**Kick-off: six-axis robot arm on a pedestal, for trimming**

Boat, truck-cab and bath makers trim glass-fibre mouldings by hand, in dust and noise. They want a robot to carry the spindle, and the same arm must also lift moulds and grippers. We need a six-axis industrial arm on its own pedestal, delivered with a trimming spindle. Plan on 1,200 a year.

**Work**
- Payload 166 kg, centre of gravity up to 200 mm ahead of the tool face and 150 mm off its axis.
- Reach 2,654 mm from the swivel axis to the wrist centre.
- Swivel with no dead sector; elbow swing at least 150°.
- At least 100°/s on the three main axes and 150°/s on the wrist axes.
- Repeatability ±0.2 mm at the tool.
- Shoulder at least 1.2 m above the floor, to reach over the jigs.

**Place**
- Concrete floor; footprint within 1.8 m square.
- Arm, pedestal and spindle at most 2,200 kg, for the customers' cranes.
- 5 to 40 °C, with abrasive glass dust everywhere.

**Safety**
- Mechanical stops on the three main axes that hold at full load and speed, and a way to narrow the swivel, to ISO 10218-1.
- Every axis holds its load when power fails.

**Must fit**
- Tool face ISO 9409-1-125-6-M10.
- Spindle with a 100 mm round body, 8.5 kg, with its lead and a 100 mm dust hose.
- Our existing controller: 200 V three-phase, 22 A for each of three axes and 10 A for each of the other three; 24 V for holding, 5 V for position sensing; heavy-duty rectangular connectors, sizes 24 B and 16 B.

**Cost**
- Factory cost of 35,000 euros, without the controller. Processes and suppliers are open.

**Design reasoning**

**1. What the load asks of each joint**

The payload weighs 166 × 9.81 = 1,628 N.
- Bend and roll: the lever is √(440² + 150²) = 465 mm, so 757 N m.
- Twist: 1,628 × 0.15 = 244 N m.
- Elbow: √(1,580² + 400²) = 1,630 mm gives 2,654 N m. The forearm and wrist add an estimated 830.
- Shoulder: with the load at the flange and the arm 80° forward, weight and payload ask about 8,630 N m.
- Swivel: no weight to lift, but about 2,400 kg m² to accelerate with the load at the flange.
- Pedestal: I allow a 20,000 N m overturning moment.

**2. Link lengths, and a motor on the elbow**

The shoulder stands 312 mm out, the lower arm is 1,175 long, and the wrist centre lies 250 up and 1,140 along from the elbow. Reach is 312 + 1,175 + √(250² + 1,140²) = 2,654 mm.

A parallel link could drive the elbow from the turret. Over 150° of swing it would come within 15° of dead centre, where its lever falls to 26%. I put the motor and reducer on the elbow axis and get 170°.

**3. Helping the shoulder**

A drive for 8,630 N m would be more than twice the size of the swivel's. Fully charged, a nitrogen balancer pinned between turret and lower arm pushes 38 kN on a 186 mm lever at 80° forward, which takes about 7,050 N m. The shoulder can then share the swivel's 5 kW motor. The balancer's force rises only from 31.5 to 38 kN over 141 mm. A steel spring that did the same would be compressed by 38 / 6.5 × 141 = 824 mm, while the gas cylinder is 405 long.

**4. Keeping the wrist light**

Each kilogram at the wrist centre costs 9.81 × 2.34 = 23 N m at the shoulder, and about half that at the elbow. The three wrist motors, 300 mm long, therefore sit behind the elbow. Three nested shafts run through the forearm, and mitre gears turn the drive at the wrist. No axis wiring crosses the wrist.

The spur pairs have 90:30, 82:38 and 70:50 teeth of module 2, all 120 mm apart. The stepped wheels let each pinion pass clear of the wheels behind its own.

**5. Six drives within the controller's current**

Every joint ends in a bought cycloidal reducer, so play in the gears ahead of it is divided. On the roll wheel, 0.2 mm at 90 mm radius, over 41, is 0.05 mrad.

| Axis | Motor N m × ratio | Rated axis N m | Reducer N m | Speed |
|---|---|---|---|---|
| Swivel | 23.9 × 180 | 3,500 | 4,000 | 125°/s |
| Shoulder | 23.9 × 201 | 4,000 | 4,900 | 115°/s |
| Elbow | 21.5 × 192 | 3,500 | 3,700 | 121°/s |
| Roll | 10.5 × 123 | 951 | 1,000 | 180°/s |
| Bend | 10.5 × 123 | 951 | 1,000 | 173°/s |
| Twist | 10.5 × 80 | 490 | 500 | 260°/s |

The difference between the second and third columns covers losses and margin. All motors stay under 4,000 rpm: the elbow needs 121 / 6 × 192 = 3,872. Each has a spring-applied brake and an absolute encoder.

**6. Iron inboard, aluminium outboard**

Base, turret and lower arm are ductile iron, 2.4 times as stiff as aluminium. From the elbow outward the castings are A356, because weight there loads every joint behind it. The forearm is a tube, 170 mm at the root with a 9 mm wall. The payload bends it at 1,628 × 1,450 / 174,000 = 14 MPa.

At 1,200 a year, sand casting gives closed, cored shapes without the price of metal dies. It asks for draft, blended corners and 4 mm of stock on machined faces.

**7. A full circle, yet a hard stop**

A fixed block and a dog would lose about 30° of swivel to their own width. Instead the dog pushes a buffered shoe along a curved rail, 17° each way, and the swivel stops at ±182°. An overrun carries 5.7 kJ; a mild steel tube on the shoe folds by 48 mm at about 120 kN and is then renewed. Twelve M16 holes in the base take blocks that narrow the swivel.

Forward, the shoulder lands on a pad over a similar tube. The elbow has a mild steel pin that bends. Backward, the shoulder meets a polyurethane buffer.

**8. A pedestal the crane can lift**

The pedestal is a 650 mm square box of 10 mm plate. It carries 20,000 N m at 20 × 10⁶ / (5.38 × 10⁶) = 3.7 MPa, so stiffness governs. Filling it with concrete would add 590 kg and break the mass limit. Welding distorts the top, so a separately faced mounting plate is screwed on and shimmed. One round pin and one diamond pin locate the arm.

**9. Cables and dust**

Two harnesses lie in the base as loose coils, which open and close as the turret swivels, and rise through a 90 mm bore. Two hand holes give access. Large motors have 4 mm² wires and wrist motors 1.5 mm². The dust hose and spindle lead run outside, on the left of the arm. Lip seals close the turning joints, liquid gasket the fixed faces of the grease rooms, and a rubber gasket the connector box.

**10. Where the cost aim decides**

The motors' spur gears are 42CrMo4, tempered first and finish-hobbed last, which saves grinding their flanks. The wrist's mitres are case-hardened, straight-toothed and polished; ground spirals would run more quietly but cost more. Most covers are flat laser-cut sheet. Motors, reducers, bearings, seals, balancer and spindle are bought.

**Making**
- Iron and A356 castings: sand-cast, milled, drilled, painted.
- Pedestal: plates cut and welded; mounting plate faced on its own.
- Wrist wheels: forged, tempered, turned, hobbed; seal tracks hardened.
- Long shafts: drawn tube, splined inside at both ends.
- Pins, tubes, spacers, cartridges: turned.
- Spindle clamp: two milled aluminium halves.

**Assembly and service**
1. Weld the pedestal; screw on and shim the mounting plate; press in its pins; anchor the pedestal.
2. On a stand, join base, swivel reducer, stop, centre gear, turret, cable pipe and grease pan. Lift this onto the pedestal by four M20 eye bolts, then add the swivel motor and the connector box.
3. Fit the shoulder reducer, lower arm and uncharged balancer.
4. Fit the elbow, then the forearm with its wheels, the shafts, the roll reducer and the wrist motors.
5. Push on the wrist body and build the hand round it.
6. Lay the harnesses, close the covers, fill grease and oil, charge the balancer for the season.
7. Zero each axis with a pin gauge in its reamed holes; add the spindle and hose.

Grease and oil plugs are reached from outside.

**Check against the brief**
- Payload: wrist met, at 757 of 951 and 244 of 490 N m. The 194 N m left at bend and roll carry the hand's own weight, which would have to be 194 / (9.81 × 0.24) = 82 kg at the tool face to use them up. Elbow to be tested: about 3,480 of 3,500 N m leaves almost no margin. The 830 estimated for forearm and wrist must first be summed from the pieces; above 846 the elbow needs a stronger drive. Shoulder to be tested: it stays within its rating by almost no margin, and only with two balancer charges. At the full 19.8 MPa and 20 °C, folded right back at 80° forward, the balancer would leave the drive an estimated 4,100 N m against 4,000 rated. Its 12,000 peak covers this only for short holds. At 40 °C the gas pushes 313 / 293 = 1.068 times as hard as at 20 °C, so the balancer's charge must come down by at least (100 + 0.068 × 7,050) / (1.068 × 7,050) = 7.7%. At 5 °C that would leave the drive an estimated 4,100 N m with the arm 40° forward and reaching out, so the cold months need a higher charge than the warm ones. I set 18.1 MPa for 18 to 40 °C and 19.1 MPa for 5 to 25 °C, both read at 20 °C with the lower arm upright. At 40 °C the push is then 18.1 / 19.8 × 1.068 = 0.976 of the full one, which leaves 4,100 − 0.024 × 7,050 = 3,930 N m folded back. At 5 °C it is 19.1 / 19.8 × 278 / 293 = 0.915 instead of 0.923 × 278 / 293 = 0.876. With the arm 40° forward the full push is worth 33 kN × 103 mm = 3,400 N m, so this leaves 4,100 − 0.039 × 3,400 = 3,970 N m reaching out. With the spindle alone, gas warmed by a quick move can bring the drive to an estimated 4,400 N m for a moment. The shoulder's sums have to be redone with the pieces' real weights before the charges are fixed.
- Reach: met, 2,654 mm.
- Swivel and elbow: met, 360° and 170°.
- Speed: the motors' speeds and ratios give at least 115°/s and 173°/s; to be tested with the full load. Lifting it at 100°/s takes 3,480 × 1.75 = 6.1 kW at the elbow, whose motor is rated at 4.5 kW, and up to 3,970 × 1.75 = 6.9 kW at the shoulder, rated at 5 kW, so it can only be done briefly. How long has to be worked out from the motors' heating.
- Repeatability: to be tested. Twist has an estimated 0.15 mm of lost motion at the cutter.
- Shoulder height: met, 1,360 mm.
- Footprint: met, 1,600 × 1,490 mm at the floor plate; the dust hose beside it brings the width to about 1,630.
- Concrete floor: not shown. Taken about the floor plate's diagonal, 20,000 N m pulls a corner's M16 anchor with 20,000 × 0.976 / (6 × 0.69²) = 6,830 N; its hold in the customer's slab has to be worked out.
- Mass: 1,765 kg budgeted, while a sum over the pieces comes nearer 1,870. Both are under 2,200; to be weighed.
- Dust and temperature: to be tested.
- Stops: missed at the shoulder's rear, where the buffer takes only about 0.46 kJ, or 41°/s at full load and reach. An unbraked overrun at full speed reaches the swivel motor. This stop needs a folding steel tube like the front one, for 0.46 × (115 / 41)² = 3.6 kJ with the load at the flange, and ½ × 166 × (2.81² − 2.58²) × 2.01² = 416 J more with it 200 mm further out; its room has to be worked out and may cost some backward swing. The others rest on hand sums with the load at the flange, and are to be tested once these are redone with it 200 mm further out.
- Narrowing the swivel: met in part. The base has twelve M16 holes, but the blocks that they take are still to be designed for each cell. A standard pair that stops a full-speed overrun must be designed with the arm.
- Holding without power: a brake on every motor; to be tested at full load.
- Tool face, spindle and controller connections: met, with six M10 on a 125 mm circle round an 80 mm pilot, a 100 mm clamp bore, and motors of 22, 20 and 10 A on 24 B and 16 B connectors.
- Dust hose and spindle lead: met in part. Both are routed and held, but the hose's end clip and the lead's plug are still to be chosen.
- Cost: not costed, so the 35,000 euros aren't shown; prices for the castings, bought units, machining and assembly have to be obtained and summed. Sand castings, hobbed gears, flat covers and shared motors serve it.

Other trade-offs: with the load at the tool face, the elbow housing's neck runs at an estimated 59 MPa of the 60 that A356 bears for long. The brief's payload, 200 mm further out, raises the elbow's moment by about 12% and the neck to about 66 MPa. That misses the limit, so the neck needs more metal, enough to bring it below 60 with a margin, and then a fatigue test. The elbow's drive has only about 20 N m to spare for that weight. The front bearing of the bend driver lasts an estimated 7,000 hours at the rated torques of both axes and 15 rpm. The straight mitres will be louder and wear sooner than ground ones.

**Open points**

The model that follows doesn't have these changes yet.
- Rear shoulder stop, elbow neck and swivel blocks: no arm is released without them.
- Balancer: the two seasonal charges; the model names only 19.8 MPa.

design.py (build123d, millimetres) builds the pieces and their assembly, and ends with product, the parts list, where each made piece names the folder of its shop programs. Its other words: bodies: what moves as one, the first standing still; joins: how the copies of a body hold; joints: a tree, each at 0 in the pose drawn; stops: copies that meet at the end of a range; loops: pins that close a linkage; couples: gears, screws, belts and cables; followers: pushed along until they touch; cables: drawn only; order: each copy with the way it comes from, and how far; show: about six seconds of the product at work; stands: false if it is held, hung or bolted down; mounted: what a wall, door or bench holds; pushed: stays until it is moved on; carries: the load of its use; yearly: how many are made in a year; spec: the ratings, loads, sizes and flows of such a product; drives: what moves each axis; tools: tool points with their payload; harnesses: wires and cables with their ends, holds and runs, cut to length. Part 1 of 5:

FILE: design.py
"""Six-axis industrial arm (166 kg payload, 2654 reach) on a welded pedestal, with a trimming spindle."""

import math
from bisect import bisect
from collections import defaultdict, namedtuple
from functools import cache
from itertools import accumulate, pairwise
from types import SimpleNamespace as Sizes

from build123d import *


# ---------------------------------------------------------------- kinds of sizes

CENTRE = ((0, 0),)
Bolts = namedtuple("Bolts", "size length at")
Teeth = namedtuple("Teeth", "module count start end backlash")
Mitre = namedtuple("Mitre", "module count face")
Bearing = namedtuple("Bearing", "bore outside width")
Circlip = namedtuple("Circlip", "shaft groove thick slot lug back")
# Steps and the reliefs in a bore: (diameter, from, to); grooves: (circlip, from).
Turned = namedtuple("Turned", "outside inside grooves reliefs", defaults=((), (), ()))
Flange = namedtuple("Flange", "start end height ears", defaults=((0, 0),))
# Machined features: top and floor lie along the tool's axis, "at" lists the other two coordinates.
Pad = namedtuple("Pad", "name size top floor at", defaults=(CENTRE,))
Slot = namedtuple("Slot", "name size top floor at", defaults=(CENTRE,))
# A band follows the swivel stop's circle, and ends square at "beyond" past the radii that lie at its angle to either side of +x.
Band = namedtuple("Band", "name wide angle beyond corner top floor at", defaults=(CENTRE,))
Seat = namedtuple("Seat", "name d top floor cored at fit", defaults=(0, CENTRE, False))
Rim = namedtuple("Rim", "name d inner top floor at", defaults=(CENTRE,))
BackFace = namedtuple("BackFace", "name d inner top floor at", defaults=(CENTRE,))
Undercut = namedtuple("Undercut", "name d top floor at fit", defaults=(CENTRE, False))
Spot = namedtuple("Spot", "name d top floor at fit", defaults=(CENTRE, False))
Drilled = namedtuple("Drilled", "name d top floor at fit point", defaults=(CENTRE, False, None))
Tapped = namedtuple("Tapped", "name size top depth at drill pitch", defaults=(None, None))


def polar(radius, angle, centre=(0, 0)):
    return centre[0] + radius * math.cos(math.radians(angle)), centre[1] + radius * math.sin(math.radians(angle))


def ring(diameter, count, start=0, centre=(0, 0)):
    return [polar(diameter / 2, start + 360 * k / count, centre) for k in range(count)]


def clusters(diameter, middles, count, step):
    return [polar(diameter / 2, middle + step * (k - (count - 1) / 2)) for middle in middles for k in range(count)]


def grid(first, second):
    return [(u, v) for u in first for v in second]


def about(centre, points):
    return [(centre[0] + u, centre[1] + v) for u, v in points]


def mirrored(points):
    """A hole pattern as (x, z) when its piece looks toward +y."""
    return [(u, -v) for u, v in points]


# ---------------------------------------------------------------- standards

PITCH = {3: 0.5, 4: 0.7, 5: 0.8, 6: 1, 8: 1.25, 10: 1.5, 12: 1.75, 16: 2, 20: 2.5}
CLEAR = {3: 3.4, 4: 4.5, 5: 5.5, 6: 6.6, 8: 9, 10: 11, 12: 13.5, 16: 17.5, 20: 22}  # ISO 273
HEAD = {3: 5.5, 4: 7, 5: 8.5, 6: 10, 8: 13, 10: 16, 12: 18, 16: 24, 20: 30}  # ISO 4762
NUT = {4: (7, 3.2), 16: (24, 14.8)}  # ISO 4032
KEY = {3: 2.5, 4: 3, 5: 4, 6: 5, 8: 6, 10: 8, 12: 10, 16: 14, 20: 17}
SINK = {5: 10, 6: 11, 8: 15, 10: 18, 12: 20, 16: 26, 20: 42}
LEAD_IN = 0.5
EDGE_BREAK = 0.3  # on the open edges of machined faces and plates; not drawn
PILOT_PLAY, LARGE_PILOT_PLAY, SHAFT_PLAY = 0.05, 0.12, 0.02  # off spigots to 145 across, off larger ones, off motor shafts and their keys
TIGHT, EASY = 0.012, 0.02  # each bearing is pressed by one ring only, and its other ring slides
SEAL_TIGHT = 0.08  # of a lip seal in its bore; less than DIN 3760 gives
DOWEL = Sizes(d=10, length=20, hole=11)  # ISO 2338; pressed half into one piece
# A wrist reducer's output, like the tool, is centred by its pilot alone. One diamond pin clocks it, and leaves the two holes' radii free to differ by 0.1.
# The pin is captive between the floors of its two blind holes. Where it is pressed into a carrier, it stands over a post, which leads the force to the anvil
CLOCK_PIN = Sizes(d=DOWEL.d, length=17, head=7, shank_hole=10.5, head_hole=7.5, play=0.04, lead=(1, 2), land=2, relief=30)
ZERO_HOLE = (8, 10)  # reamed on both sides of each joint; a two-pin gauge enters them at 0 (bend at 90, twist at -90) to set the encoder
STOCK = 4  # on machined faces of castings
DRAFT = 1
BLEND = 4  # inside corners of castings
PAD_CORNER = 11
TOOLING_HOLE = 8  # base and turret are screwed to the machine's table through these
DRILL_POINT, JIG_POINT = 140, 118
PRESSURE_ANGLE = 20
# The motors' spur pairs are tempered to 32 HRC first and hobbed last, so that no quench moves their flanks; these carry at most 480 MPa of the 750 that they bear.
BACKLASH = 0.1  # off each of their teeth; finish-hobbed instead of case-hardened and ground
TRANSFER_BACKLASH, MITRE_BACKLASH = 0.08, 0.05  # off the case-hardened teeth in the wrist; the mitres are set by shims, and polished instead of lapped
SPLINE_PLAY = 0.04  # in modules, off a spline's teeth and again off its socket's; all splines stay soft
STUB_TOOTH = (0.8, 1)  # mitre teeth: addendum and dedendum in modules, straight instead of spiral
B6802, B6804, B6807, B6812, B6814 = Bearing(15, 24, 5), Bearing(20, 32, 7), Bearing(35, 47, 7), Bearing(60, 78, 10), Bearing(70, 90, 10)
B6002, B6202 = Bearing(15, 32, 9), Bearing(15, 35, 11)
B6813, B6832, B6906, B6907 = Bearing(65, 85, 10), Bearing(160, 200, 20), Bearing(30, 47, 9), Bearing(35, 55, 10)

# taper roller bearing 30202, ISO 355
TAPER_BORE = 15  # bore
TAPER_OD = 35  # outside diameter
TAPER_T = 11.75  # width in all, back to back
TAPER_B = 11  # width of the inner ring
TAPER_CW = 10  # width of the outer ring
TAPER_RI = 0.6  # inner ring: corner radius at the back, smallest
TAPER_RO = 0.6  # outer ring: corner radius at the back, smallest
TAPER_ROLLER = 4.7  # roller diameter, middle
TAPER_N = 14  # rollers
TAPER_ANGLE = 13.134  # outer raceway from the axis
TAPER_LEAN = 11.067  # roller axis from the shaft's axis
TAPER_APEX = -57.987  # height where the cones meet
TAPER_S = 65.118  # from there to the roller's middle
B30202 = Bearing(TAPER_BORE, TAPER_OD, TAPER_T)

# ---------------------------------------------------------------- axes and pose

SHOULDER = (312, 670)
ARM_LENGTH = 1175
ELBOW_OFFSET = 250
FOREARM_LENGTH = 1140
FLANGE_DROP = 240
ARM_LEAN = 12.5  # backward
FOREARM_DIP = 4.5
HAND_SWING = 3  # forward from square to the forearm
TOOL_TURN = 33
RANGES = Sizes(swivel=(-180, 180), shoulder=(-60, 80), elbow=(-75, 95), roll=(-360, 360), bend=(-135, 135), twist=(-360, 360))

# ---------------------------------------------------------------- pedestal

FLOOR_PLATE = Sizes(size=(1600, 1490), thick=20, hole=20, bevel=0.5,  # a little short of square, to lie on the cutting table
                    anchors=[p for p in grid((-690, 0, 690), (-690, 0, 690)) if p != (0, 0)])
WALL = Sizes(box=650, high=622, thick=10)
TOP_PLATE = Sizes(side=960, thick=20, opening=500, tooling=grid((-290, 290), (-290, 290)))
MOUNT_PLATE = Sizes(side=860, thick=30, seat=(970, 540), face=28, drain=40, tooling=grid((-400, 400), (-400, 400)))
# The faced plate is screwed to the finished weldment from below, and shimmed at each screw until its seat is flat within 0.2
MOUNT_BOLTS = Bolts(20, 45, grid((-365, 365), (-110, 110)) + grid((-110, 110), (-365, 365)))
# The heads slide into the base. The second is a diamond pin, whose lands only clock the base, so that the two pitches may differ by 0.25
FOOT_DOWEL = Sizes(d=16, length=36, head=10, at=grid((0,), (-370, 370)), play=0.08, lead=(1.5, 3), land=3, relief=30)
PLATE_CORNER = 10
ANCHOR = Sizes(size=16, length=90, washer=(17, 30, 3))  # drawn without the 125 that are bonded into the floor
MOUNT_HEIGHT = FLOOR_PLATE.thick + WALL.high + TOP_PLATE.thick + MOUNT_PLATE.face

# ---------------------------------------------------------------- motors: flange face at z = 0, shaft toward +z

LARGE_FLANGE = dict(square=180, corner=28, plate=18, pilot=114.3, spigot=3, circle=200, screw=12, shaft=35, shoulder=10, reach=79, key=(10, 3, 40), can=164, cap=124)
MAIN_MOTOR = Sizes(**LARGE_FLANGE, body=245, length=315, stator=142, rotor=85)
# The elbow's motor is of the short, many-poled kind with a large rotor: its air gap of 104 by 94 bears 15 kPa at the axis' rated torque.
ELBOW_MOTOR = Sizes(**LARGE_FLANGE, body=160, length=215, stator=154, rotor=104)
WRIST_MOTOR = Sizes(square=130, corner=18, plate=12, pilot=110, spigot=5, circle=145, screw=8, shaft=22, shoulder=15, reach=44, key=(6, 2.5, 22), can=118, cap=96, body=235, length=300,
                    stator=96, rotor=58)
AIR_GAP = 0.5
SHAFT_SCREW = (8, 22)
INPUT_GEAR = (12, 93, 105)
HUB_KEYWAY = 0.3  # over the key, DIN 6885
CHIP_ROOM = 4  # width of the relief that a slotted keyway or spline runs out into

# ---------------------------------------------------------------- cycloidal reducers: output face at z = 0

SWIVEL_GEAR = Sizes(ratio=40, pilot=400, spigot=20, outside=460, seat=-90, flange=-30, body=400, front=-8, carrier=370, back=-110, core=(-88, -26), sun=170, nose=None,
                    case_bolts=Bolts(12, 80, ring(430, 16, 11.25)), sunk=0, out_bolts=Bolts(12, 120, clusters(330, (20, 140, 260), 6, 12)), through=14, posts=(165, 24, 60, (20, 140, 260)),
                    bearing=B6832, ports=())
SHOULDER_GEAR = Sizes(ratio=201, pilot=280, spigot=50, outside=328, seat=-83, flange=-48, body=280, front=-10, carrier=250, back=-137, core=(-114, -36), sun=48, nose=None,
                      case_bolts=Bolts(12, 55, ring(304, 24, 7.5)), sunk=0, out_bolts=Bolts(16, 55, clusters(196, (-11, 169), 6, 15)), through=0, posts=(96, 36, 16, (30, 150, 270)),
                      bearing=None, ports=())
ELBOW_GEAR = Sizes(ratio=192, pilot=250, spigot=50, outside=294, seat=-70, flange=-35, body=250, front=-10, carrier=222, back=-125, core=(-102, -30), sun=48, nose=None,
                   case_bolts=Bolts(10, 55, ring(273, 24, 7.5)), sunk=0, out_bolts=Bolts(12, 50, clusters(170, (30, 150, 270), 6, 16)), through=0, posts=(85, 32, 16, (30, 150, 270)),
                   bearing=None, ports=())
ROLL_GEAR = Sizes(ratio=41, pilot=130, spigot=8, outside=244, seat=-80, flange=-22, body=196, front=-4, carrier=174, back=-72, core=(-59, -23), sun=69, nose=(100, 5),
                  case_bolts=Bolts(8, 65, ring(218, 16, 11.25)), sunk=10, out_bolts=Bolts(10, 35, ring(152, 12, 15)), through=0, posts=(64, 26, 20, (30, 150, 270)),
                  bearing=B6813, ports=((67.5, -53), (292.5, -53)), pin=polar(76, 180), seals=(-88, -8))
BEND_GEAR = Sizes(ratio=57, pilot=170, spigot=31, outside=230, seat=-35, flange=-62, body=None, front=-4, carrier=136, back=-58, core=(-43, -16), sun=42, nose=(78, 4),
                  case_bolts=Bolts(10, 35, ring(203, 12, 15)), sunk=11, out_bolts=Bolts(10, 65, clusters(112, (90, 270), 5, 20)), through=12, posts=(56, 15, 110, (90, 270)),
                  bearing=B6907, ports=((180, -43),), pin=polar(56, 145))
TWIST_GEAR = Sizes(ratio=57, pilot=140, spigot=6, outside=182, seat=-55, flange=-37, body=146, front=-3, carrier=120, back=-61, core=(-50, -20), sun=36, nose=(60, 4),
                   case_bolts=Bolts(8, 30, clusters(164, (0, 180), 5, 24)), sunk=0, out_bolts=Bolts(8, 25, ring(100, 12, 15)), through=0, posts=(44, 18, 14, (30, 150, 270)),
                   bearing=B6906, ports=((270, -46),), pin=polar(50, 150))
CYCLOID = Sizes(pins=40, pin=6, throw=1, race=8, journal=2, gap=0.5, planet_gap=2, hub=34, shoulder=2, lip=1.5, spot=(16, 1))  # discs drawn clear of the pins
RUNNING_GAP = 0.05

# ---------------------------------------------------------------- base, from the mounting face

BASE = Sizes(foot=800, foot_cut=150, foot_thick=20, pad=(210, 105), pad_out=400, pad_top=35, drum=586, wall=14, lip=612, lip_under=135, deck=165,
             collar=480, collar_foot=510, pan_seat=170, pan_room=470, window=(200, 85), window_z=82, tray_pad=(32, 260), tray_x=-379, porch=-335, shelf_under=128,
             deck_holes=clusters(538, (0, 180), 2, 36), foot_holes=grid((-370, 370), (-155, 155)))
# The harnesses are coiled, threaded and renewed through two hand holes, on the left and under the fork pocket
HAND_HOLE = Sizes(sides=("+X", "+Y"), size=(190, 80), at=(0, 80), face=310, pad=(-118, 118, 8, 142), cover=(228, 106), corner=12, thick=3,
                  bolts=Bolts(6, 12, grid((-105, 105), (-28, 28))))
SWIVEL_FACE = 295
SWIVEL_SEAT = SWIVEL_FACE + SWIVEL_GEAR.seat
FOOT_BOLTS = Bolts(20, 60, grid((-345, 345), (-235, 235)) + grid((-235, 235), (-345, 345)))
FOOT_WASHER = (21, 37, 3)
LOCK_WASHER = (6.4, 11, 0.7)  # DIN 6798 A
EYES = grid((-292, 292), (-292, 292))
EYE = Sizes(size=20, length=30, collar=40, neck=14, outer=72, inner=40, high=71)  # DIN 580
PAN = Sizes(d=450, thick=20, flange=16, lip=106, bolts=Bolts(8, 30, ring(424, 8, 22.5)))  # centred by a spigot in the reducer's pilot bore
DRAIN = Sizes(face=244, flat=(60, 30), at=[(0, 179)])  # lets the swivel's old grease out through the collar
PIPE_SEAL = Bearing(100, 120, 12)
CLIP = Sizes(bore=20, small=16, band=15, thick=1, liner=1.8, offset=22, end=30)
BOX_SHEET = 3
BOX = Sizes(half=180, front=445, rear=600, skirt=258, horn=(215, 152), inner=263, bolts=Bolts(8, 16, clusters(568, (0,), 4, 18)))
TRAY = Sizes(front=BASE.porch - 3, bolts=Bolts(8, 16, [(-371, -110), (-371, 110), (-386, -45), (-386, 45)]), earth=Bolts(6, 16, [(-379, -82)]))
LID = Sizes(rim=15, rim_thick=6, corner=3, gasket=2, bolts=Bolts(5, 12, grid((-123, 123), (-172, -57, 57, 172)) + grid((0,), (-172, 172))))
GLAND = Sizes(thread=32, pitch=1.5, length=11, flats=36, collar=6, dome=30, nut=(41, 6), at={CLIP.bore: (30, 47), CLIP.small: (-30, 47)})  # EN 62444
# EN 175301-801, sizes 24 B and 16 B
SOCKET_DEPTHS = dict(plate=5, thick=29, tail=10, gland=(68, 48))
SOCKETS = {"Power": Sizes(**SOCKET_DEPTHS, at=(-80, 68), frame=(140, 44), cutout=(112, 35), screws=grid((-65, 65), (-16, 16)), hood=(120, 43, 72), entry=40),
           "Signal": Sizes(**SOCKET_DEPTHS, at=(70, 68), frame=(113, 44), cutout=(86, 35), screws=grid((-51.5, 51.5), (-16, 16)), hood=(93.5, 43, 65), entry=32)}
BOARD = Sizes(size=(150, 100), corner=3, thick=1.6, at=(-480, 112), holes=grid((-69, 69), (-44, 44)), hole=3.2, post=(4.2, 12),
              cells=grid((-40, 0, 40), (-9,)), pegs=((-6, 2.75), (6, 49.23)), peg=2.64)

# ---------------------------------------------------------------- turret, from the mounting face

TURRET = Sizes(foot=430, under=290, deck=355, plate=(40, 338, -226, 116), plate_z=(308, 345), drum=195, left=112, right=-220, wall=14, edge=12, ledge=556,
               outline=((105, 350, 25), (300, 350, 28), (*SHOULDER, 195), (120, 668, 40)), slope=((-220, 500), (-150, 665), (-62, 875)),
               recess=((*SHOULDER, 164), (150, 545, 39)), motor_face=-70, room=(336, -46, 2), mouth=334, gear_room=(290, 340),
               chamber=((108, 356, 14), (304, 356, 14), (418, 528, 14), (108, 528, 14)), window=((165, 395, 20), (280, 395, 20), (318, 450, 20), (135, 450, 20)),
               tail=((-150, -56, 66), (-385, -140, 24)), tail_z=(296, 322), scoop=(385, -12, 385, 34),
               deck_holes=(polar(200, 105), polar(200, 155), polar(200, 265), (240, 228)))
SHOULDER_FACE = 118
SHOULDER_ZERO = 12  # the zeroing holes lie this far over the axis
SWIVEL_PINION = Teeth(2.5, 24, 307, 335, BACKLASH)
CENTRE_GEAR = Teeth(2.5, 108, 308, 333, 2 * BACKLASH)
SWIVEL_MOTOR_ANGLE = 200
SWIVEL_MOTOR_AT = polar(CENTRE_GEAR.module * (CENTRE_GEAR.count + SWIVEL_PINION.count) / 2, SWIVEL_MOTOR_ANGLE)
STOOL = Sizes(top=425, plate=26, square=184, column=140, well=80, floor=303)
CENTRE_BOLTS = Bolts(8, 30, ring(140, 6))
PIPE_BOLTS = Bolts(6, 16, ring(113, 4, SWIVEL_MOTOR_ANGLE + 45))
TURRET_COVER = Sizes(outline=((152, 372, 12), (300, 372, 12), (362, 462, 12), (362, 484, 12), (104, 484, 12), (104, 415, 12)), thick=2,
                     bolts=Bolts(6, 12, ((110, 420), (303, 374), (355, 478), (110, 478))))
DOG = Sizes(size=(50, 84, 70), at=(285, 0), top=304, sunk=12, grip=46, bolts=Bolts(16, 70, ((0, -21), (0, 21))))  # sunk between two shoulders of the turret
# The dog pushes a buffered shoe to either end of a rail that curves round the axis, which stops the swivel at 182 each way.
# An overrun at full load and speed (5.7 kJ) then folds one of the shoe's two mild steel tubes by 48 at 120 kN, and the tube is renewed
CRUSH = Sizes(d=35, bore=28, length=80, base=5, angle=20, radius=296, bolts=Bolts(8, 16, CENTRE))
WAY = Sizes(radius=298, travel=17, pose=15, play=0.5, stroke=58)
SHOE = Band("shoe", 55, CRUSH.angle, -CRUSH.length / 2, 3, 0, 50)
RIDGE = SHOE._replace(name="ridge", wide=42, top=65)
RAIL = Band("rail", 76, CRUSH.angle + WAY.travel, CRUSH.length / 2 + 38, 12, 0, RIDGE.top)
RAIL_BOLTS, RAIL_GRIP = Bolts(16, 70, [polar(58, way * (RAIL.angle + 90), polar(r, way * RAIL.angle)) for r, way in grid((274, 311), (-1, 1))]), 46
LIMIT_HOLES = clusters(576, (82.5, 277.5), 6, 15)  # M16, for the blocks with which a cell narrows the swivel, ISO 10218-1
# The buffer stands on a shelf of the turret; the block only backs the edge on which the arm's pin lands.
STOP = Sizes(block=(80, 60, 40), at=(125, -42), seat=775, holes=((-5, 0), (22, 0)), buffer=(70, 60, 84), buffer_at=(50, -42), grip=18, shelf=742, pin=(43, 290),
             bracket=((22, 724, 10), (95, 660, 10), (95, 736, 10), (22, 736, 10)), bracket_y=(-70, -10))
# At +82 the arm's front lands on a pad on the turret's nose. An overrun (3.6 kJ) folds the steel tube that carries the pad by 28
NOSE_STOP = Sizes(at=(488, 100), pad=(56, 60, 40), face=475, well=(50, 460), under=440, tube=(8, 53), bolts=Bolts(8, 30, CENTRE))
ANVIL = ((355, 396, 0), (474, NOSE_STOP.under, 20), (521, NOSE_STOP.under, 10), (521, NOSE_STOP.face, 5), (412, NOSE_STOP.face, 10), (426, 506, 0), (355, 506, 0))
NOSE_BOSS = Sizes(d=44, at=(445, 75, 522), tilt=124, high=4)
TURRET_CLIPS = Sizes(face=72, rear=((70, 510), (-110, 510)), post=(210, 415, 366))
TURRET_PORTS = Sizes(swivel=[(-40, 120)], shoulder=ring(290, 2, 90, SHOULDER))
PLUG = Sizes(size=10, pitch=1, length=8, collar=(14, 3), key=5)  # DIN 908

# ---------------------------------------------------------------- balancer

# The barrel stays clear of the lower eye, its lugs and the arm's rib even when the nose tube is folded, and the hollow rod holds part of the gas
BALANCER = Sizes(y=225.5, low=(338, 438), high=(-30, 380), pin=25, eye_wide=53, low_eye=104, high_eye=60, barrel=90, length=375, rod=45, piston=78, neck=80, inside=(90, 360),
                 spare=5, piston_length=20, gas_ways=(9, ring(61, 4, 45)), rod_bore=28, rod_depth=195)
KEEPER = Sizes(outline=(-23, 23, 8.7, 29), thick=4, bolts=Bolts(6, 16, grid((-15, 15), (21,))), groove=Circlip(BALANCER.pin, 17, 4, 4.5, 0, 0), pin_end=8, slide=4.2)
LUGS = Sizes(d=100, inner=(10, 198), outer=(258, 296), foot=((222, 356, 46), (335, 360, 30)), cored=(60, 152), rib=(314, 350, 350, 420), shelf=(215, 360), shelf_z=(335, 372))

# ---------------------------------------------------------------- lower arm, from the shoulder axis

ARM_ROWS = ((-168, 60, 345, 168), (60, 40, 360, 172), (210, 5, 378, 176), (400, -8, 328, 142), (580, -14, 275, 118), (785, -10, 248, 103),
            (950, -2, 232, 100), (1095, 10, 238, 106), (1303, 20, 238, 124))  # along, right side, left side, half depth
ARM_WALLS = (*[(10, 18)] * 3, (10, 13), *[(10, 10)] * 5)  # row by row: at the sides, at front and rear
# The hub's plate runs on as a spine, which ties the front and rear walls together up to the rib of the balancer's pin
ARM_SPINE = ((148, 150, 28), (169, 350, 7), (148, 205, 28))
ARM = Sizes(fullness=5.5, wall=10, draft=2, foot=168, head=128, drum_clear=213, drum_wall=14, root_blend=20, elbow_clear=194, hollow=(150, 180), floor_blend=25,
            slot=(176, 275, 212), dish=(236, 150),
            hub=300, head_hub=252, head_web=86, head_opening=200, head_rim=244, head_face=244, rib=(165, 196, 45), outer_rib=(256, 274, 32), pin_boss=(76, 254, 344),
            window=(96, 84), window_at=(-12, 725), window_face=-20, port=(140, 40), port_at=(95, 262), heel=(-140, 34, 445, 22), gauge_face=-172, gauge_at=(145, SHOULDER_ZERO),
            fixings=(((80, 335), 1), ((120, 335), 15)))  # M10 for the user's brackets: place, face
ELBOW_FACE = 55
ARM_BOSSES = ((480, 360), (700, 302), (900, 285))  # along, face
ARM_BOSS = Sizes(size=(84, 34), x=-24, clip=-52, hose=2)
HEAD_COVER = Sizes(d=240, thick=3, bolts=Bolts(6, 12, ring(222, 6, 30)))
WINDOW_COVER = Sizes(size=(124, 112), corner=24, thick=2, bolts=Bolts(6, 12, grid((-50, 50), (-44, 44))))
# One pin meets the buffer at -61.5 of the shoulder; the other, in a buffer sleeve, meets a lug at -77.3 and at +97.3 of the elbow.
# Their sockets take the bending, and the screws only keep them in
STOP_PIN = Sizes(d=40, length=45, socket=40, sunk=25, boss=(56, 66, 62), rib=(14, 45), bolts=Bolts(12, 80, [STOP.pin]), face=-10, free=0, swing=0)
# The elbow's pin is of mild steel and stands free in a slot. An overrun at full load and speed (0.95 kJ) bends it by 15 degrees at under 60 kN, and it is renewed
ELBOW_PIN = Sizes(bolts=Bolts(12, 120, [(48, 953)]), free=40, swing=22, slot=46)
STOP_PINS = {"Stop pin": STOP_PIN, "Elbow pin": ELBOW_PIN}
PIN_BUFFER = Sizes(d=72, length=42, stretch=1)

# ---------------------------------------------------------------- elbow housing and forearm, from the elbow axis

ELBOW = Sizes(drum=334, right=-38, left=46, boss=276, motor_face=-95, room=(240, -76), mouth=300, back=25, front=105, wall=12, wheel_rooms=((156, 37), (190, 52)), pinion_room=116,
              room_front=87, head_clear=165, pad=(145, 175, -105, 44, -74, 92), spigot=198, fixings=grid((-91, -64), (8, 33)) + grid((-64,), (58, 80)),
              post=(40, 285, 340), top_clip=(44, -35, 440))
# Each lug cradles the buffer, and carries 110 MPa when the pin bends
ELBOW_LUGS = Sizes(y=(-55, -13), outlines=(((168, -30, 0), (173, 34, 55), (246, 34, 10), (246, 76, 10), (176, 106, 20), (80, 106, 0)),
                                           ((-246, 17, 10), (-172, 17, 80), (-126, -70, 0), (-60, 0, 0), (-60, 110, 0), (-105, 128, 20), (-246, 95, 10))))
# The neck: a web from the gear case's thickened back onto the drum, a saddle on the motor's boss, and the case's cored foot on that boss
NECK = Sizes(web=((-95, 128, 0), (50, 128, 0), (50, 236, 0), (18, 236, 0), (-15, 184, 70)), web_y=(-32, 46), back=(-44, 100, 170, 246), back_x=7,
             saddle=((0, 0, 132), (80, 138, 20), (-15, 128, 30)), saddle_y=-96, foot=(-72, 88, 24), sump=((-110, 160, 14), (-80, 158, 14), (-98, 200, 30)), sump_x=(48, 74))
WRIST_MODULE = 2
WHEEL_TEETH, PINION_TEETH = Sizes(twist=70, bend=82, roll=90), Sizes(twist=50, bend=38, roll=30)  # stepped, so that each pinion passes clear of the wheels behind its own
WRIST_MOTOR_ANGLES = Sizes(roll=189, bend=36, twist=107)
WRIST_MOTORS_AT = {axis: polar(WRIST_MODULE * (WHEEL_TEETH.roll + PINION_TEETH.roll) / 2, angle, (0, ELBOW_OFFSET)) for axis, angle in vars(WRIST_MOTOR_ANGLES).items()}
GEAR_PLANES = Sizes(twist=(41, 53), bend=(56, 68), roll=(71, 83))
# The gear case is an oil bath, filled at its upper plug until the lower one runs.
ELBOW_PORTS = Sizes(reducer=ring(222, 2, 0), gear_case=[polar(155, a, (0, ELBOW_OFFSET)) for a in (WRIST_MOTOR_ANGLES.roll, WRIST_MOTOR_ANGLES.twist)])
FOREARM = Sizes(flange=274, flange_front=125, root=170, tip=150, wall=9, blend=18, nose=244, nose_back=755, end=780, hub_front=148, hub=(100, 174), hub_bore=74, spigot=7,
                bolts=Bolts(10, 35, ring(240, 16, 11.25)), dowels=[polar(120, 270)], boss=(610, 112))
ROLL_FACE = FOREARM.end - ROLL_GEAR.seat

# ---------------------------------------------------------------- wrist, from the wrist centre

WRIST = Sizes(flange=178, flange_front=-260, neck=((-264, 128, 124, 58), (-225, 112, 96, 42), (-180, 98, 76, 26), (-120, 92, 74, 20), (-40, 92, 74, 20)),
              nose=144, right=-50, left=48, room=82, room_back=-46, passage=44.5, cored=(52, -135), core_neck=36, plug=66, seal_back=-123)
HAND = Sizes(ring=230, ring_y=(-85, -54), cheek=((0, 0, 88), (-58, -132, 30), (58, -132, 30)), cheek_y=(52, 95), room=((0, 0, 63), (-35, -123, 28), (35, -123, 28)), floor=70,
             bridge=((18, -75), (90, -148)), barrel=184, cavity=(52, -90), cover=6, cover_bolts=Bolts(6, 16, clusters(152, (90,), 4, 50) + grid((-75, 75), (-60, -135))),
             lip=(79, 98, 50), seal=52.5, cover_ports=((45, -20), (-45, -125)), port_face=-61, port=[(0, -130)])
TRANSFER = Teeth(1.5, 38, 76, 88, TRANSFER_BACKLASH)
IDLER_AT, TRANSFER_AT = ((0, -k * TRANSFER.module * TRANSFER.count) for k in (1, 2))
BEND_CAP = Sizes(d=172, thick=6, bolts=Bolts(5, 12, ring(152, 12, 15)), depth=8)
TOOL_FLANGE = Sizes(d=160, thick=20, pilot=(80, 6), bolts=Bolts(10, 40, ring(125, 6, 30)), dowel_at=[polar(62.5, 0)], sunk=9)  # ISO 9409-1-125-6-M10
TWIST_FACE = TOOL_FLANGE.thick - FLANGE_DROP
TWIST_SEAT = TWIST_FACE - TWIST_GEAR.seat

# ---------------------------------------------------------------- wrist transmission

WHEEL_SEAL, BEND_SEAL, TWIST_SEAL, CHEEK_SEAL = Bearing(65, 85, 10), Bearing(35, 45, 7), Bearing(20, 28, 6), Bearing(70, 85, 7)
# Two lip seals on the drivers shut the mitres' grease room off from the dry forearm; thin fitting sleeves lead their lips over the splines
BEND_DRIVER_SEAL, TWIST_DRIVER_SEAL = Bearing(35, 47, 7), Bearing(15, 26, 7)  # DIN 3760
RING_15, RING_24 = Circlip(15, 14.3, 1, 1.1, 3.6, 2.2), Circlip(24, 22.9, 1.2, 1.3, 4.4, 3)  # DIN 471
RING_35, RING_60 = Circlip(35, 33, 1.5, 1.6, 5.6, 3.9), Circlip(60, 57, 2, 2.15, 7.4, 5.8)
SHIM, SHIMS = 0.5, {15: 17.5, 25: 32, 35: 39}  # one behind each mitre gear's head sets its mesh, one under its circlip takes up the end play
ROLL_SPLINE, BEND_SPLINE, TWIST_SPLINE, STUB_SPLINE = (1.25, 45), (1, 32), (0.6, 23), (1, 22)  # module, teeth
LARGE_MITRE, SMALL_MITRE = Mitre(3, 24, 12), Mitre(2.5, 16, 8)


def wrist_teeth(counts, axis):
    return Teeth(WRIST_MODULE, getattr(counts, axis), *getattr(GEAR_PLANES, axis), BACKLASH)


def toothed_step(teeth):
    return teeth.module * (teeth.count + 2), teeth.start, teeth.end


# along the forearm, from the elbow axis
WHEEL_BEARINGS = (110, 155)  # this pair carries all three wheels; a wave washer spreads its outer rings
ROLL_WHEEL = Turned((toothed_step(wrist_teeth(WHEEL_TEETH, "roll")), (65, 83, WHEEL_BEARINGS[0]), (60 + TIGHT, WHEEL_BEARINGS[0], 121), (59.5, 121, 154), (60 + TIGHT, 154, 171),
                     (52.8, 171, 182), (58.75, 182, 200)),
                    ((47 + EASY, 71, 78), (BEND_SEAL.outside, 78, 86), (42, 86, 193), (47 + EASY, 193, 200)), ((RING_60, WHEEL_BEARINGS[1] + B6812.width),))
BEND_WHEEL = Turned((toothed_step(wrist_teeth(WHEEL_TEETH, "bend")), (38, 68, 71), (35 + TIGHT, 71, 88), (34.5, 88, 192), (35 + TIGHT, 192, 205), (29.2, 205, 215), (34, 215, 233)),
                    ((32 + EASY, 56, 63), (TWIST_SEAL.outside, 63, 70), (21.5, 70, 228), (24 + EASY, 228, 233)), ((RING_35, 200),))
TWIST_WHEEL = Turned((toothed_step(wrist_teeth(WHEEL_TEETH, "twist")), (23, 53, 56), (20 + TIGHT, 56, 72), (17.5, 72, 228), (15 + TIGHT, 228, 237), (12, 237, 245), (15, 245, 263)),
                     (), ((RING_15, 233),))
WAVE_WASHER = Sizes(bore=69, outside=77.5, thick=0.8, high=3.2, waves=4, at=WHEEL_BEARINGS[1] - 3)
WHEEL_SPACER = Turned(*[((d, WHEEL_BEARINGS[0] + B6812.width, WAVE_WASHER.at),) for d in (77.8, 72)])
END_FLOAT = 0.5  # at each end of the steel shafts, since the aluminium forearm shrinks and grows more
ROLL_SHAFT = Sizes(d=65, bore=54, start=ROLL_WHEEL.outside[-2][1] + END_FLOAT, end=768 - END_FLOAT, spline=ROLL_SPLINE, socket=32, relief=59.6)
BEND_SHAFT = Sizes(d=40, bore=30, start=BEND_WHEEL.outside[-2][1] + END_FLOAT, end=1013 - END_FLOAT, spline=BEND_SPLINE, socket=29, relief=34.8)
TWIST_SHAFT = Sizes(d=20, bore=12, start=TWIST_WHEEL.outside[-2][1] + END_FLOAT, end=981 - END_FLOAT, spline=TWIST_SPLINE, socket=24, relief=15.6)
SOCKET_MOUTH = 0.8
# Two bushes hold the tubes' free ends within 0.3 of the axis, so that the drivers' noses find them; in work they run clear.
TWIST_STEADY = Turned(((BEND_SHAFT.bore - 0.6, -18, 1.5),), ((TWIST_SHAFT.d - 0.08, -18, 0), (17.5, 0, 1.5)))
ROLL_INPUT = Sizes(bore=44, front=3)
BEND_STEADY = Turned(((ROLL_INPUT.bore + 0.08, -14, 0), (49, 0, 2)), ((BEND_SHAFT.d + 0.6, -14, 2),))
CARRIER_PILOT = 92
SEAL_CARRIER = Turned(((116, 93, 98), (CARRIER_PILOT - PILOT_PLAY, 98, 110)), ((WHEEL_SEAL.outside, 93, 108), (73, 108, 110)))
CARRIER_BOLTS, KEY_HOLE = Bolts(5, 12, ring(104, 4, 45)), 10  # driven through holes in the three wheels
# Each pinion is keyed, and drawn against the end of its motor's shaft by a screw in that shaft.
SHAFT_END, PINION_BACK, PINION_WEB = ELBOW.back + WRIST_MOTOR.reach, GEAR_PLANES.twist[0], 75
PINION_HUB, PINION_BORE = 40, ((WRIST_MOTOR.shaft, PINION_BACK, SHAFT_END), (CLEAR[8], SHAFT_END, PINION_WEB))
KEY_RELIEF = ((28.5, SHAFT_END - CHIP_ROOM, SHAFT_END),)
END_PINION = Turned((toothed_step(wrist_teeth(PINION_TEETH, "twist")), (PINION_HUB, GEAR_PLANES.twist[1], PINION_WEB)), PINION_BORE, (), KEY_RELIEF)
MIDDLE_PINION = Turned(((PINION_HUB, PINION_BACK, GEAR_PLANES.bend[0]), toothed_step(wrist_teeth(PINION_TEETH, "bend")), (PINION_HUB, GEAR_PLANES.bend[1], PINION_WEB)),
                       PINION_BORE, (), KEY_RELIEF)
ROLL_PINION = Turned(((PINION_HUB, PINION_BACK, GEAR_PLANES.roll[0]), toothed_step(wrist_teeth(PINION_TEETH, "roll"))),
                     (*PINION_BORE, (SINK[8], PINION_WEB, GEAR_PLANES.roll[1])), (), KEY_RELIEF)
SET_SCREW = Sizes(size=6, length=10)
# from the apex of the mitre gears
BEND_DRIVER = Turned(((64, 30, 42), (39, 42, 45.5), (35 + TIGHT, 45.5, 57), (34.5, 57, 101), (35 + TIGHT, 101, 114), (BEND_DRIVER_SEAL.bore - 2 * EASY, 114, 127),
                      (29.2, 127, 137), (34, 137, 149), (29.2, 149, 155)),
                     ((B6202.outside + EASY, 30, 39), (29, 39, 40), (TWIST_DRIVER_SEAL.outside, 40, 48), (21.5, 48, 150), (24 + EASY, 150, 155)), ((RING_35, 112.5),))
BEND_MITRE = Turned(((64, 30, 42), (34, 42, 45.5), (25 + TIGHT, 45.5, 78), (19.2, 78, 88), (24, 88, 111)), (), ((RING_24, 108),))
TWIST_DRIVER = Turned(((32, 15, 25), (18, 25, 27.5), (15 + TIGHT, 27.5, 48), (14.5, 48, 149), (15 + TIGHT, 149, 159), (12, 159, 167), (15, 167, 183), (11.5, 183, 191)),
                      (), ((RING_15, 155.5),))
TWIST_MITRE = Turned(((32, 15, 25), (18, 25, 27.5), (15 + TIGHT, 27.5, 40), (14.5, 40, 55), (15 + TIGHT, 55, 92)), (), ((RING_15, TRANSFER.end + SHIM),))
MITRE_KEY = Sizes(shaft=15, key=(5, 2, 14), high=5, at=79.5)  # DIN 6885
SPACER_ENDS = (56, 102)  # between the two 6907 that carry both drivers' overhung mitres
SPACER = Turned(((39, *SPACER_ENDS),), ((35.1, *SPACER_ENDS),))
LOCK_GROOVE, LOCK_AT = Circlip(54.9, 53, SET_SCREW.size, 6.2, 0, 0), 72
OUTER_SPACER = Turned(((LOCK_GROOVE.shaft, *SPACER_ENDS),), ((49, *SPACER_ENDS),), ((LOCK_GROOVE, LOCK_AT - LOCK_GROOVE.slot / 2),))
CARTRIDGE_PILOT, CARTRIDGE_SUNK, CARTRIDGE_TOP, SHORT_SEAT = 46, 8.5, 71.5, 58
CONE_BACKS = (28, 67)  # of a cartridge's two taper roller bearings, whose cups stand back to back
CUP_BACKS = (CONE_BACKS[0] + B30202.width, CONE_BACKS[1] - B30202.width)
CARTRIDGE_BORE = ((B30202.outside + EASY, CONE_BACKS[0], CUP_BACKS[0]), (29, *CUP_BACKS), (B30202.outside + EASY, CUP_BACKS[1], CARTRIDGE_TOP))
CARTRIDGE = Turned(((CARTRIDGE_PILOT - PILOT_PLAY, CONE_BACKS[0], WRIST.left), (70 - EASY, WRIST.left, 69.5), (75, 69.5, CARTRIDGE_TOP)), CARTRIDGE_BORE)
SHORT_CARTRIDGE = Turned(((CARTRIDGE_PILOT - PILOT_PLAY, CONE_BACKS[0], SHORT_SEAT), (70, SHORT_SEAT, CARTRIDGE_TOP)), CARTRIDGE_BORE)
CARTRIDGE_BOLTS = Bolts(5, 25, clusters(57, (90, 270), 2, 36))
SHORT_BOLTS = CARTRIDGE_BOLTS._replace(length=16)
TRANSFER_GEAR = Turned(((26, CONE_BACKS[1], TRANSFER.start), toothed_step(TRANSFER)), ((MITRE_KEY.shaft, CONE_BACKS[1], TRANSFER.end),))
# The idler's two bearings lie evenly under its teeth, and its hub runs 1 under the cover, so that it cannot leave them.
IDLER = Turned(((42, 73, TRANSFER.start), toothed_step(TRANSFER), (42, TRANSFER.end, 94)), ((B6002.outside - TIGHT, 73, 91), (29, 91, 94)))
IDLER_PIN = Turned(((12.035, 54, 69), (18, 69, 73), (15 - EASY / 2, 73, 94)), (), ((RING_15, 91),))
NOSE_CAP = Sizes(d=84, tight=0.1, back=48, rim=58, crown=71)
# from the mounting face
SWIVEL_SHAFT_END, SWIVEL_HUB = STOOL.top - MAIN_MOTOR.reach, (52, SWIVEL_PINION.end, 400)
SWIVEL_PINION_BLANK = Turned((toothed_step(SWIVEL_PINION), SWIVEL_HUB),
                             ((SINK[8], SWIVEL_PINION.start, SWIVEL_PINION.end), (CLEAR[8], SWIVEL_PINION.end, SWIVEL_SHAFT_END), (MAIN_MOTOR.shaft, SWIVEL_SHAFT_END, SWIVEL_HUB[2])),
                             (), ((42.5, SWIVEL_SHAFT_END, SWIVEL_SHAFT_END + CHIP_ROOM),))
CENTRE_GEAR_BLANK = Turned(((275, 308, 333),), ((120, 308, 324), (220, 324, 333)))
CABLE_PIPE = Turned(((PIPE_SEAL.bore - 2 * EASY, 148, 355), (126, 355, 361)), ((90, 148, 361),))
SEAL_LEAD = (3, 10)  # the taper over which the seal's lip climbs onto the pipe, DIN 3760
GROMMET = Sizes(bore=80, neck=92, lip=100, z=(343, 367))

# ---------------------------------------------------------------- tool, from the flange face

ADAPTER = Sizes(plate=(146, 26), post=88, length=183, bolts=Bolts(10, 35, ring(60, 4, 45)), pilot=(30, 26))
FOOT_PLATE = Sizes(d=132, thick=22, sunk=11, bolts=Bolts(8, 40, clusters(112, (90, 270), 3, 36)))
SLEEVE = (86, 94, -152, -76)  # stretched over the post
BLOCK = Sizes(x=(-108, 44), wide=150, axis=-302, under=-366, split=1, bolts=Bolts(8, 65, grid((-88, 24), (-63, 63))), sunk=14)
SPINDLE = Sizes(d=100, rear=-235, dome=-262, front=95, nose=(62, 135), nut=(34, 165), cutter=(8, 225))
HOOD = Sizes(d=114, x=(70, 205), port=(150, 94, 85))
HOSE = Sizes(d=100, band=14, thick=3, stud=(8, 10), stand=22, cuff=12, lead=18, lead_off=(-46, 41))
STRAP = Sizes(d=10, first=(15, 380, 1105), rises=(0, 55, 220))  # rubber cords that tie the spindle's lead to the hose beside the elbow

# ---------------------------------------------------------------- features that the pieces share

ON_FLOOR = (Align.CENTER, Align.CENTER, Align.MIN)
HANGING = (Align.CENTER, Align.CENTER, Align.MAX)


def sign(side):
    return 1 if side[0] == "+" else -1


def facing(side, level=0, at=(0, 0)):
    """The plane that looks toward a side such as "+Y", at that level on the axis and over the point "at"."""
    axis = "XYZ".index(side[1])
    origin = [*at[:axis], level, *at[axis:]]
    return Plane(tuple(origin), x_dir=(0, 1, 0) if axis == 0 else (1, 0, 0), z_dir=tuple(sign(side) * (k == axis) for k in range(3)))


def on(side, level=0, at=(0, 0), turn=0):
    return facing(side, level, at).location * Rot(0, 0, turn)


def hull(circles):
    """The face that a band makes round circles (u, v, radius), listed anticlockwise."""
    lines = []
    for (u, v, r), (p, q, s) in pairwise([*circles, circles[0]]):
        normal = math.degrees(math.atan2(q - v, p - u) - math.acos((r - s) / math.hypot(p - u, q - v)))
        lines.append((normal, polar(r, normal, (u, v)), polar(s, normal, (p, q))))
    with BuildSketch(mode=Mode.PRIVATE) as band:
        with BuildLine():
            for (u, v, r), before, after in zip(circles, [lines[-1], *lines], lines):
                ThreePointArc(before[2], polar(r, before[0] + (after[0] - before[0]) % 360 / 2, (u, v)), after[1])
                Line(after[1], after[2])
        make_face()
    return band.sketch


def rounded(corners):
    """The face within corners (u, v, radius), listed anticlockwise."""
    with BuildSketch(mode=Mode.PRIVATE) as sketch:
        Polygon(*[corner[:2] for corner in corners], align=None)
        for u, v, radius in corners:
            if radius:
                fillet(sketch.vertices().sort_by_distance((u, v, 0))[0], radius)
    return sketch.sketch


def prism(face, axis, start, end, edge=0):
    """A face, drawn in the other two coordinates, extruded along an axis; both rims rounded by edge."""
    plane = facing({"X": "+X", "Y": "-Y", "Z": "+Z"}[axis], start)
    way = facing("+" + axis).z_dir
    with BuildPart(mode=Mode.PRIVATE) as part:
        extrude(plane * face, amount=end - start, dir=way)
        if edge:
            rims = part.faces().filter_by(Axis((0, 0, 0), way))
            fillet(rims.edges(), edge)
    return part.part


def drafted(face, start, *ends, edge=0, draft=DRAFT):
    """A face (x, z) drawn along y from a level to each end, as a pattern leaves the sand; the far rims are rounded by edge."""
    with BuildPart(mode=Mode.PRIVATE) as part:
        for end in ends:
            extrude(facing("-Y", start) * face, amount=start - end, taper=draft)
        if edge:
            fillet([e for rim in part.faces().filter_by(Axis.Y) if abs(rim.center().Y - start) > edge for e in rim.edges()], edge)
    return part.part


def blend_on(casting, boss):
    add(boss)
    fillet(casting.edges(Select.NEW), BLEND)


def disc(d, at=(0, 0)):
    with BuildSketch(mode=Mode.PRIVATE) as sketch:
        with Locations(at):
            Circle(d / 2)
    return sketch.sketch


def tile(size, corner, at=(0, 0), turn=0):
    with BuildSketch(mode=Mode.PRIVATE) as sketch:
        with Locations(at):
            RectangleRounded(*size, corner, rotation=turn)
    return sketch.sketch


def oblong(size, at=(0, 0)):
    with BuildSketch(mode=Mode.PRIVATE) as sketch:
        with Locations(at):
            SlotOverall(max(size), min(size), rotation=90 * (size[1] > size[0]))
    return sketch.sketch


def span(u0, u1, v0, v1, corner):
    return tile((u1 - u0, v1 - v0), corner, ((u0 + u1) / 2, (v0 + v1) / 2))


def band_face(band, grow=0):
    apex = (-(band.beyond + grow) / math.sin(math.radians(band.angle)), 0)
    with BuildSketch(mode=Mode.PRIVATE) as sketch:
        Polygon(apex, *[polar(4 * WAY.radius, way * band.angle, apex) for way in (-1, 1)], align=None)
        Circle(WAY.radius + band.wide / 2 + grow, mode=Mode.INTERSECT)
        Circle(WAY.radius - band.wide / 2 - grow, mode=Mode.SUBTRACT)
        if band.corner + grow > 0:
            fillet([v for v in sketch.vertices() if abs(v.Y) > 1], band.corner + grow)
    return sketch.sketch


def spun(points, blends=()):
    """A solid of revolution about z through points (radius, z); blends: (point's number, radius)."""
    with BuildPart(mode=Mode.PRIVATE) as part:
        with BuildSketch(Plane.XZ) as section:
            with BuildLine():
                Polyline(*points, close=True)
            make_face()
            for number, radius in blends:
                fillet(section.vertices().sort_by_distance((*points[number], 0))[0], radius)
        revolve(axis=Axis.Z)
    return part.part


def contour(steps, inside=False):
    """Points (radius, z) along turned steps, with a lead-in on each proud corner but those of screw holes and solid webs."""
    way, points = -1 if inside else 1, []
    for k, (d, start, end) in enumerate(steps):
        drops = [way * (d - steps[j][0]) / 2 if 0 <= j < len(steps) else math.inf for j in (k - 1, k + 1)]
        first, last = (LEAD_IN * (drop > 2 * LEAD_IN and not (inside and d in (0, *CLEAR.values()))) for drop in drops)
        points += [(d / 2 - way * first, start), (d / 2, start + first), (d / 2, end - last), (d / 2 - way * last, end)]
    return list(dict.fromkeys(points))


def turned(blank, outside=None):
    """A turned piece with its circlip grooves and reliefs."""
    outside = outside or contour(blank.outside)
    inside = contour(blank.inside, inside=True) or [(0, outside[0][1]), (0, outside[-1][1])]
    with BuildPart(mode=Mode.PRIVATE) as part:
        add(spun(outside + inside[::-1]))
        for clip, start in blank.grooves:
            add(collar(clip.groove, clip.shaft + 1, start, start + clip.slot), mode=Mode.SUBTRACT)
        for d, start, end in blank.reliefs:
            add(prism(disc(d), "Z", start, end), mode=Mode.SUBTRACT)
    return part.part


def spigot(d):
    return d - (PILOT_PLAY if d <= 145 else LARGE_PILOT_PLAY)


def collar(bore, outside, start, end):
    return spun([(bore / 2, start), (outside / 2, start), (outside / 2, end), (bore / 2, end)])


def tap_sizes(cut):
    """Pitch, tap drill and drilled depth of a tapped hole."""
    pitch = cut.pitch or PITCH[cut.size]
    return pitch, round(cut.size - pitch, 1), cut.drill or cut.depth + 2 * pitch


def point_length(d, angle=None):
    return d / 2 / math.tan(math.radians((angle or DRILL_POINT) / 2))


def cutter(cut):
    """The metal that a feature takes away, hanging from z = 0 at its top."""
    if isinstance(cut, Tapped):
        _, core, drilled = tap_sizes(cut)
        return spun([(0, 0), (cut.size / 2, 0), (cut.size / 2, -cut.depth), (core / 2, -cut.depth), (core / 2, -drilled), (0, -drilled - point_length(core))])
    depth = abs(cut.top - cut.floor)
    if isinstance(cut, Pad):
        return prism(tile(cut.size, PAD_CORNER), "Z", -depth, 0)
    if isinstance(cut, Slot):
        return prism(oblong(cut.size), "Z", -depth, 0)
    if isinstance(cut, Band):
        return prism(band_face(cut), "Z", -depth, 0)
    if isinstance(cut, (Rim, BackFace)):
        return collar(cut.inner, cut.d, -depth, 0)
    r = cut.d / 2
    mouth = [(r + LEAD_IN, 0), (r, -LEAD_IN)] if cut.fit else [(r, 0)]
    return spun([(0, 0), *mouth, (r, -depth), (0, -depth - (point_length(cut.d, cut.point) if isinstance(cut, Drilled) else 0))])


def machine(cuts):
    """Cuts the features of each side out of the part being built."""
    for side, features in cuts.items():
        for cut in features:
            tool = cutter(cut)
            with Locations(*[on(side, cut.top, at) for at in cut.at]):
                add(tool, mode=Mode.SUBTRACT)


def port(top, through, at):
    return Tapped("grease ports", PLUG.size, top, PLUG.length + 3, at, through, PLUG.pitch)

def dowel_holes(side, top, at, depth=DOWEL.hole):
    return Drilled("dowels", DOWEL.d, top, top - sign(side) * depth, at, True)


def zero_hole(side, top, at):
    return Drilled("zeroing hole", ZERO_HOLE[0], top, top - sign(side) * ZERO_HOLE[1], [at], True)


def half_tooth(module, count, radius, backlash):
    """Half the angle (radians) that an involute tooth covers at a radius."""
    pressure = math.radians(PRESSURE_ANGLE)
    here = math.acos(min(1, module * count / 2 * math.cos(pressure) / radius))
    return (math.pi * module / 2 - backlash) / (module * count) + math.tan(pressure) - pressure - math.tan(here) + here


def cut_teeth(teeth):
    """Involute gaps round the part being built; a tooth stands on +x."""
    module, count = teeth.module, teeth.count
    root, tip = module * (count / 2 - 1.25), module * (count / 2 + 1.1)
    radii = [root + (tip - root) * k / 5 for k in range(6)]
    flank = [(r, math.degrees(half_tooth(module, count, r, teeth.backlash))) for r in radii]
    right, left = [polar(r, a) for r, a in flank], [polar(r, 360 / count - a) for r, a in flank]
    with BuildSketch(mode=Mode.PRIVATE) as gap:
        with BuildLine():
            Spline(*right)
            Polyline(right[-1], polar(tip + module / 4, 180 / count), left[-1])
            Spline(*left)
            ThreePointArc(right[0], polar(root, 180 / count), left[0])
        make_face()
    tool = prism(gap.sketch, "Z", teeth.start, teeth.end)
    with PolarLocations(0, count):
        add(tool, mode=Mode.SUBTRACT)


def socket_outline(module, count):
    """The broached profile that takes a splined shaft."""
    radii = [module * (count / 2 + k) for k in (-1.1, -0.35, 0.4, 1.15)]
    flank = [(r, math.degrees(half_tooth(module, count, r, -SPLINE_PLAY * module))) for r in radii]
    tooth = [(r, -a) for r, a in flank] + flank[::-1]
    return [polar(r, a + 360 * k / count) for k in range(count) for r, a in tooth]


def cut_socket(spline, start, end):
    with BuildSketch(mode=Mode.PRIVATE) as profile:
        Polygon(*socket_outline(*spline), align=None)
    add(prism(profile.sketch, "Z", start, end), mode=Mode.SUBTRACT)


def keyway_reach(motor):
    return motor.shaft / 2 + motor.key[1] + HUB_KEYWAY


def cut_keyway(motor, start, end):
    with Locations((0, 0, start)):
        Box(keyway_reach(motor), motor.key[0], end - start, align=(Align.MIN, Align.CENTER, Align.MIN), mode=Mode.SUBTRACT)


def end_spline(blank, spline):
    module, count = spline
    return next(Teeth(*spline, start, end, SPLINE_PLAY * module) for d, start, end in blank.outside if math.isclose(d, module * (count + 2)))


def mitre_point(mitre, height, share=1):
    """(radius, z) at a height in modules over the pitch cone, at a share of the cone distance."""
    pitch, rise = mitre.module * mitre.count / 2, height * mitre.module / math.sqrt(2)
    return share * (pitch + rise), share * (pitch - rise)


def mitre_contour(mitre, blank):
    """The turned outline of a mitre gear and its shaft; the apex is the origin."""
    _, front, back = blank.outside[0]
    tip = mitre_point(mitre, STUB_TOOTH[0])
    return [(tip[0] * front / tip[1], front), tip, (sum(tip) - back, back), *[p for p in contour(blank.outside) if p[1] >= back][1:]]


def mitre_flank(mitre, count=6, next_tooth=False):
    """A flank of the first gap on the back cone, from root to tip; a tooth stands on +x."""
    virtual, flank = mitre.count * math.sqrt(2), []
    for k in range(count):
        height = -STUB_TOOTH[1] + (sum(STUB_TOOTH) + 0.1) * k / (count - 1)
        angle = math.degrees(half_tooth(mitre.module, virtual, mitre.module * (virtual / 2 + height), MITRE_BACKLASH)) * math.sqrt(2)
        r, z = mitre_point(mitre, height)
        flank.append((*polar(r, 360 / mitre.count - angle if next_tooth else angle), z))
    return flank


def cut_mitre(mitre):
    sections = []
    for share in (0.55, 1.08):
        right, left = ([Vector(p) * share for p in flank] for flank in (mitre_flank(mitre)[::-1], mitre_flank(mitre, next_tooth=True)))
        sections.append(Wire([Edge.make_spline(right), Edge.make_line(right[-1], left[0]), Edge.make_spline(left), Edge.make_line(left[-1], right[0])]))
    tool = Solid.make_loft(sections, ruled=True)
    with PolarLocations(0, mitre.count):
        add(tool, mode=Mode.SUBTRACT)


def fold(flange, thick):
    """Bends a flange up from an edge of the sheet being built; the inner radius is one thickness."""
    start, end = Vector(flange.start), Vector(flange.end)
    along = (end - start).normalized()
    plane = Plane(start, x_dir=along.cross(Vector(0, 0, 1)), z_dir=-along)
    with BuildSketch(plane, mode=Mode.PRIVATE) as bend:
        with Locations((0, 2 * thick)):
            Circle(2 * thick)
            Circle(thick, mode=Mode.SUBTRACT)
        Rectangle(2 * thick, 2 * thick, align=Align.MIN, mode=Mode.INTERSECT)
    extrude(bend.sketch, amount=(end - start).length, dir=along)
    with BuildSketch(Plane(start + plane.x_dir * thick, x_dir=along, z_dir=plane.x_dir), mode=Mode.PRIVATE) as leg:
        Polygon(*leg_outline(flange, thick), align=None)
    extrude(leg.sketch, amount=thick)


def leg_outline(flange, thick):
    """A flange's flat part as (along, height); its ears close the box's corners."""
    length, (first, last), foot = math.dist(flange.start, flange.end), flange.ears, 2 * thick
    right = [(length, foot + thick), (length + last, foot + thick)] if last else []
    left = [(-first, foot + thick), (0, foot + thick)] if first else []
    return [(0, foot), (length, foot), *right, (length + last, flange.height), (-first, flange.height), *left]


def pierced(face, *holes):
    """A flat face with round holes (diameter, points)."""
    with BuildSketch(mode=Mode.PRIVATE) as sketch:
        add(face)
        for d, points in holes:
            with Locations(*points):
                Circle(d / 2, mode=Mode.SUBTRACT)
    return sketch.sketch


def arm_section(z, right, left, half):
    """A full, nearly square outline across the lower arm; both halves lean in from the parting at x = 0."""
    middle, wide, edges = (right + left) / 2, (left - right) / 2, []
    lean = half * math.tan(math.radians(ARM.draft))
    turns = [k * math.pi / 400 for k in range(401)]
    rise = [abs(math.sin(t)) ** (2 / ARM.fullness) if 0 < k < 400 else 0 for k, t in enumerate(turns)]
    for deep in (half, -half):
        fine = [Vector(deep * r, middle + (wide - lean * r) * math.copysign(abs(math.cos(t)) ** (2 / ARM.fullness), math.cos(t)), z) for t, r in zip(turns, rise)]
        run = [0, *accumulate((b - a).length for a, b in pairwise(fine))]
        spots = [(bisect(run, s := run[-1] * k / 14) - 1, s) for k in range(1, 14)]
        points = [fine[0], *(fine[i] + (fine[i + 1] - fine[i]) * ((s - run[i]) / (run[i + 1] - run[i])) for i, s in spots), fine[-1]]
        ways = [Vector(way * deep, -lean, 0).normalized() * min(run[-1] / 14, half) for way in (1, -1)]
        edges.append(Edge.make_spline(points, ways, parameters=list(range(15)), scale=False))
    return Wire(edges)
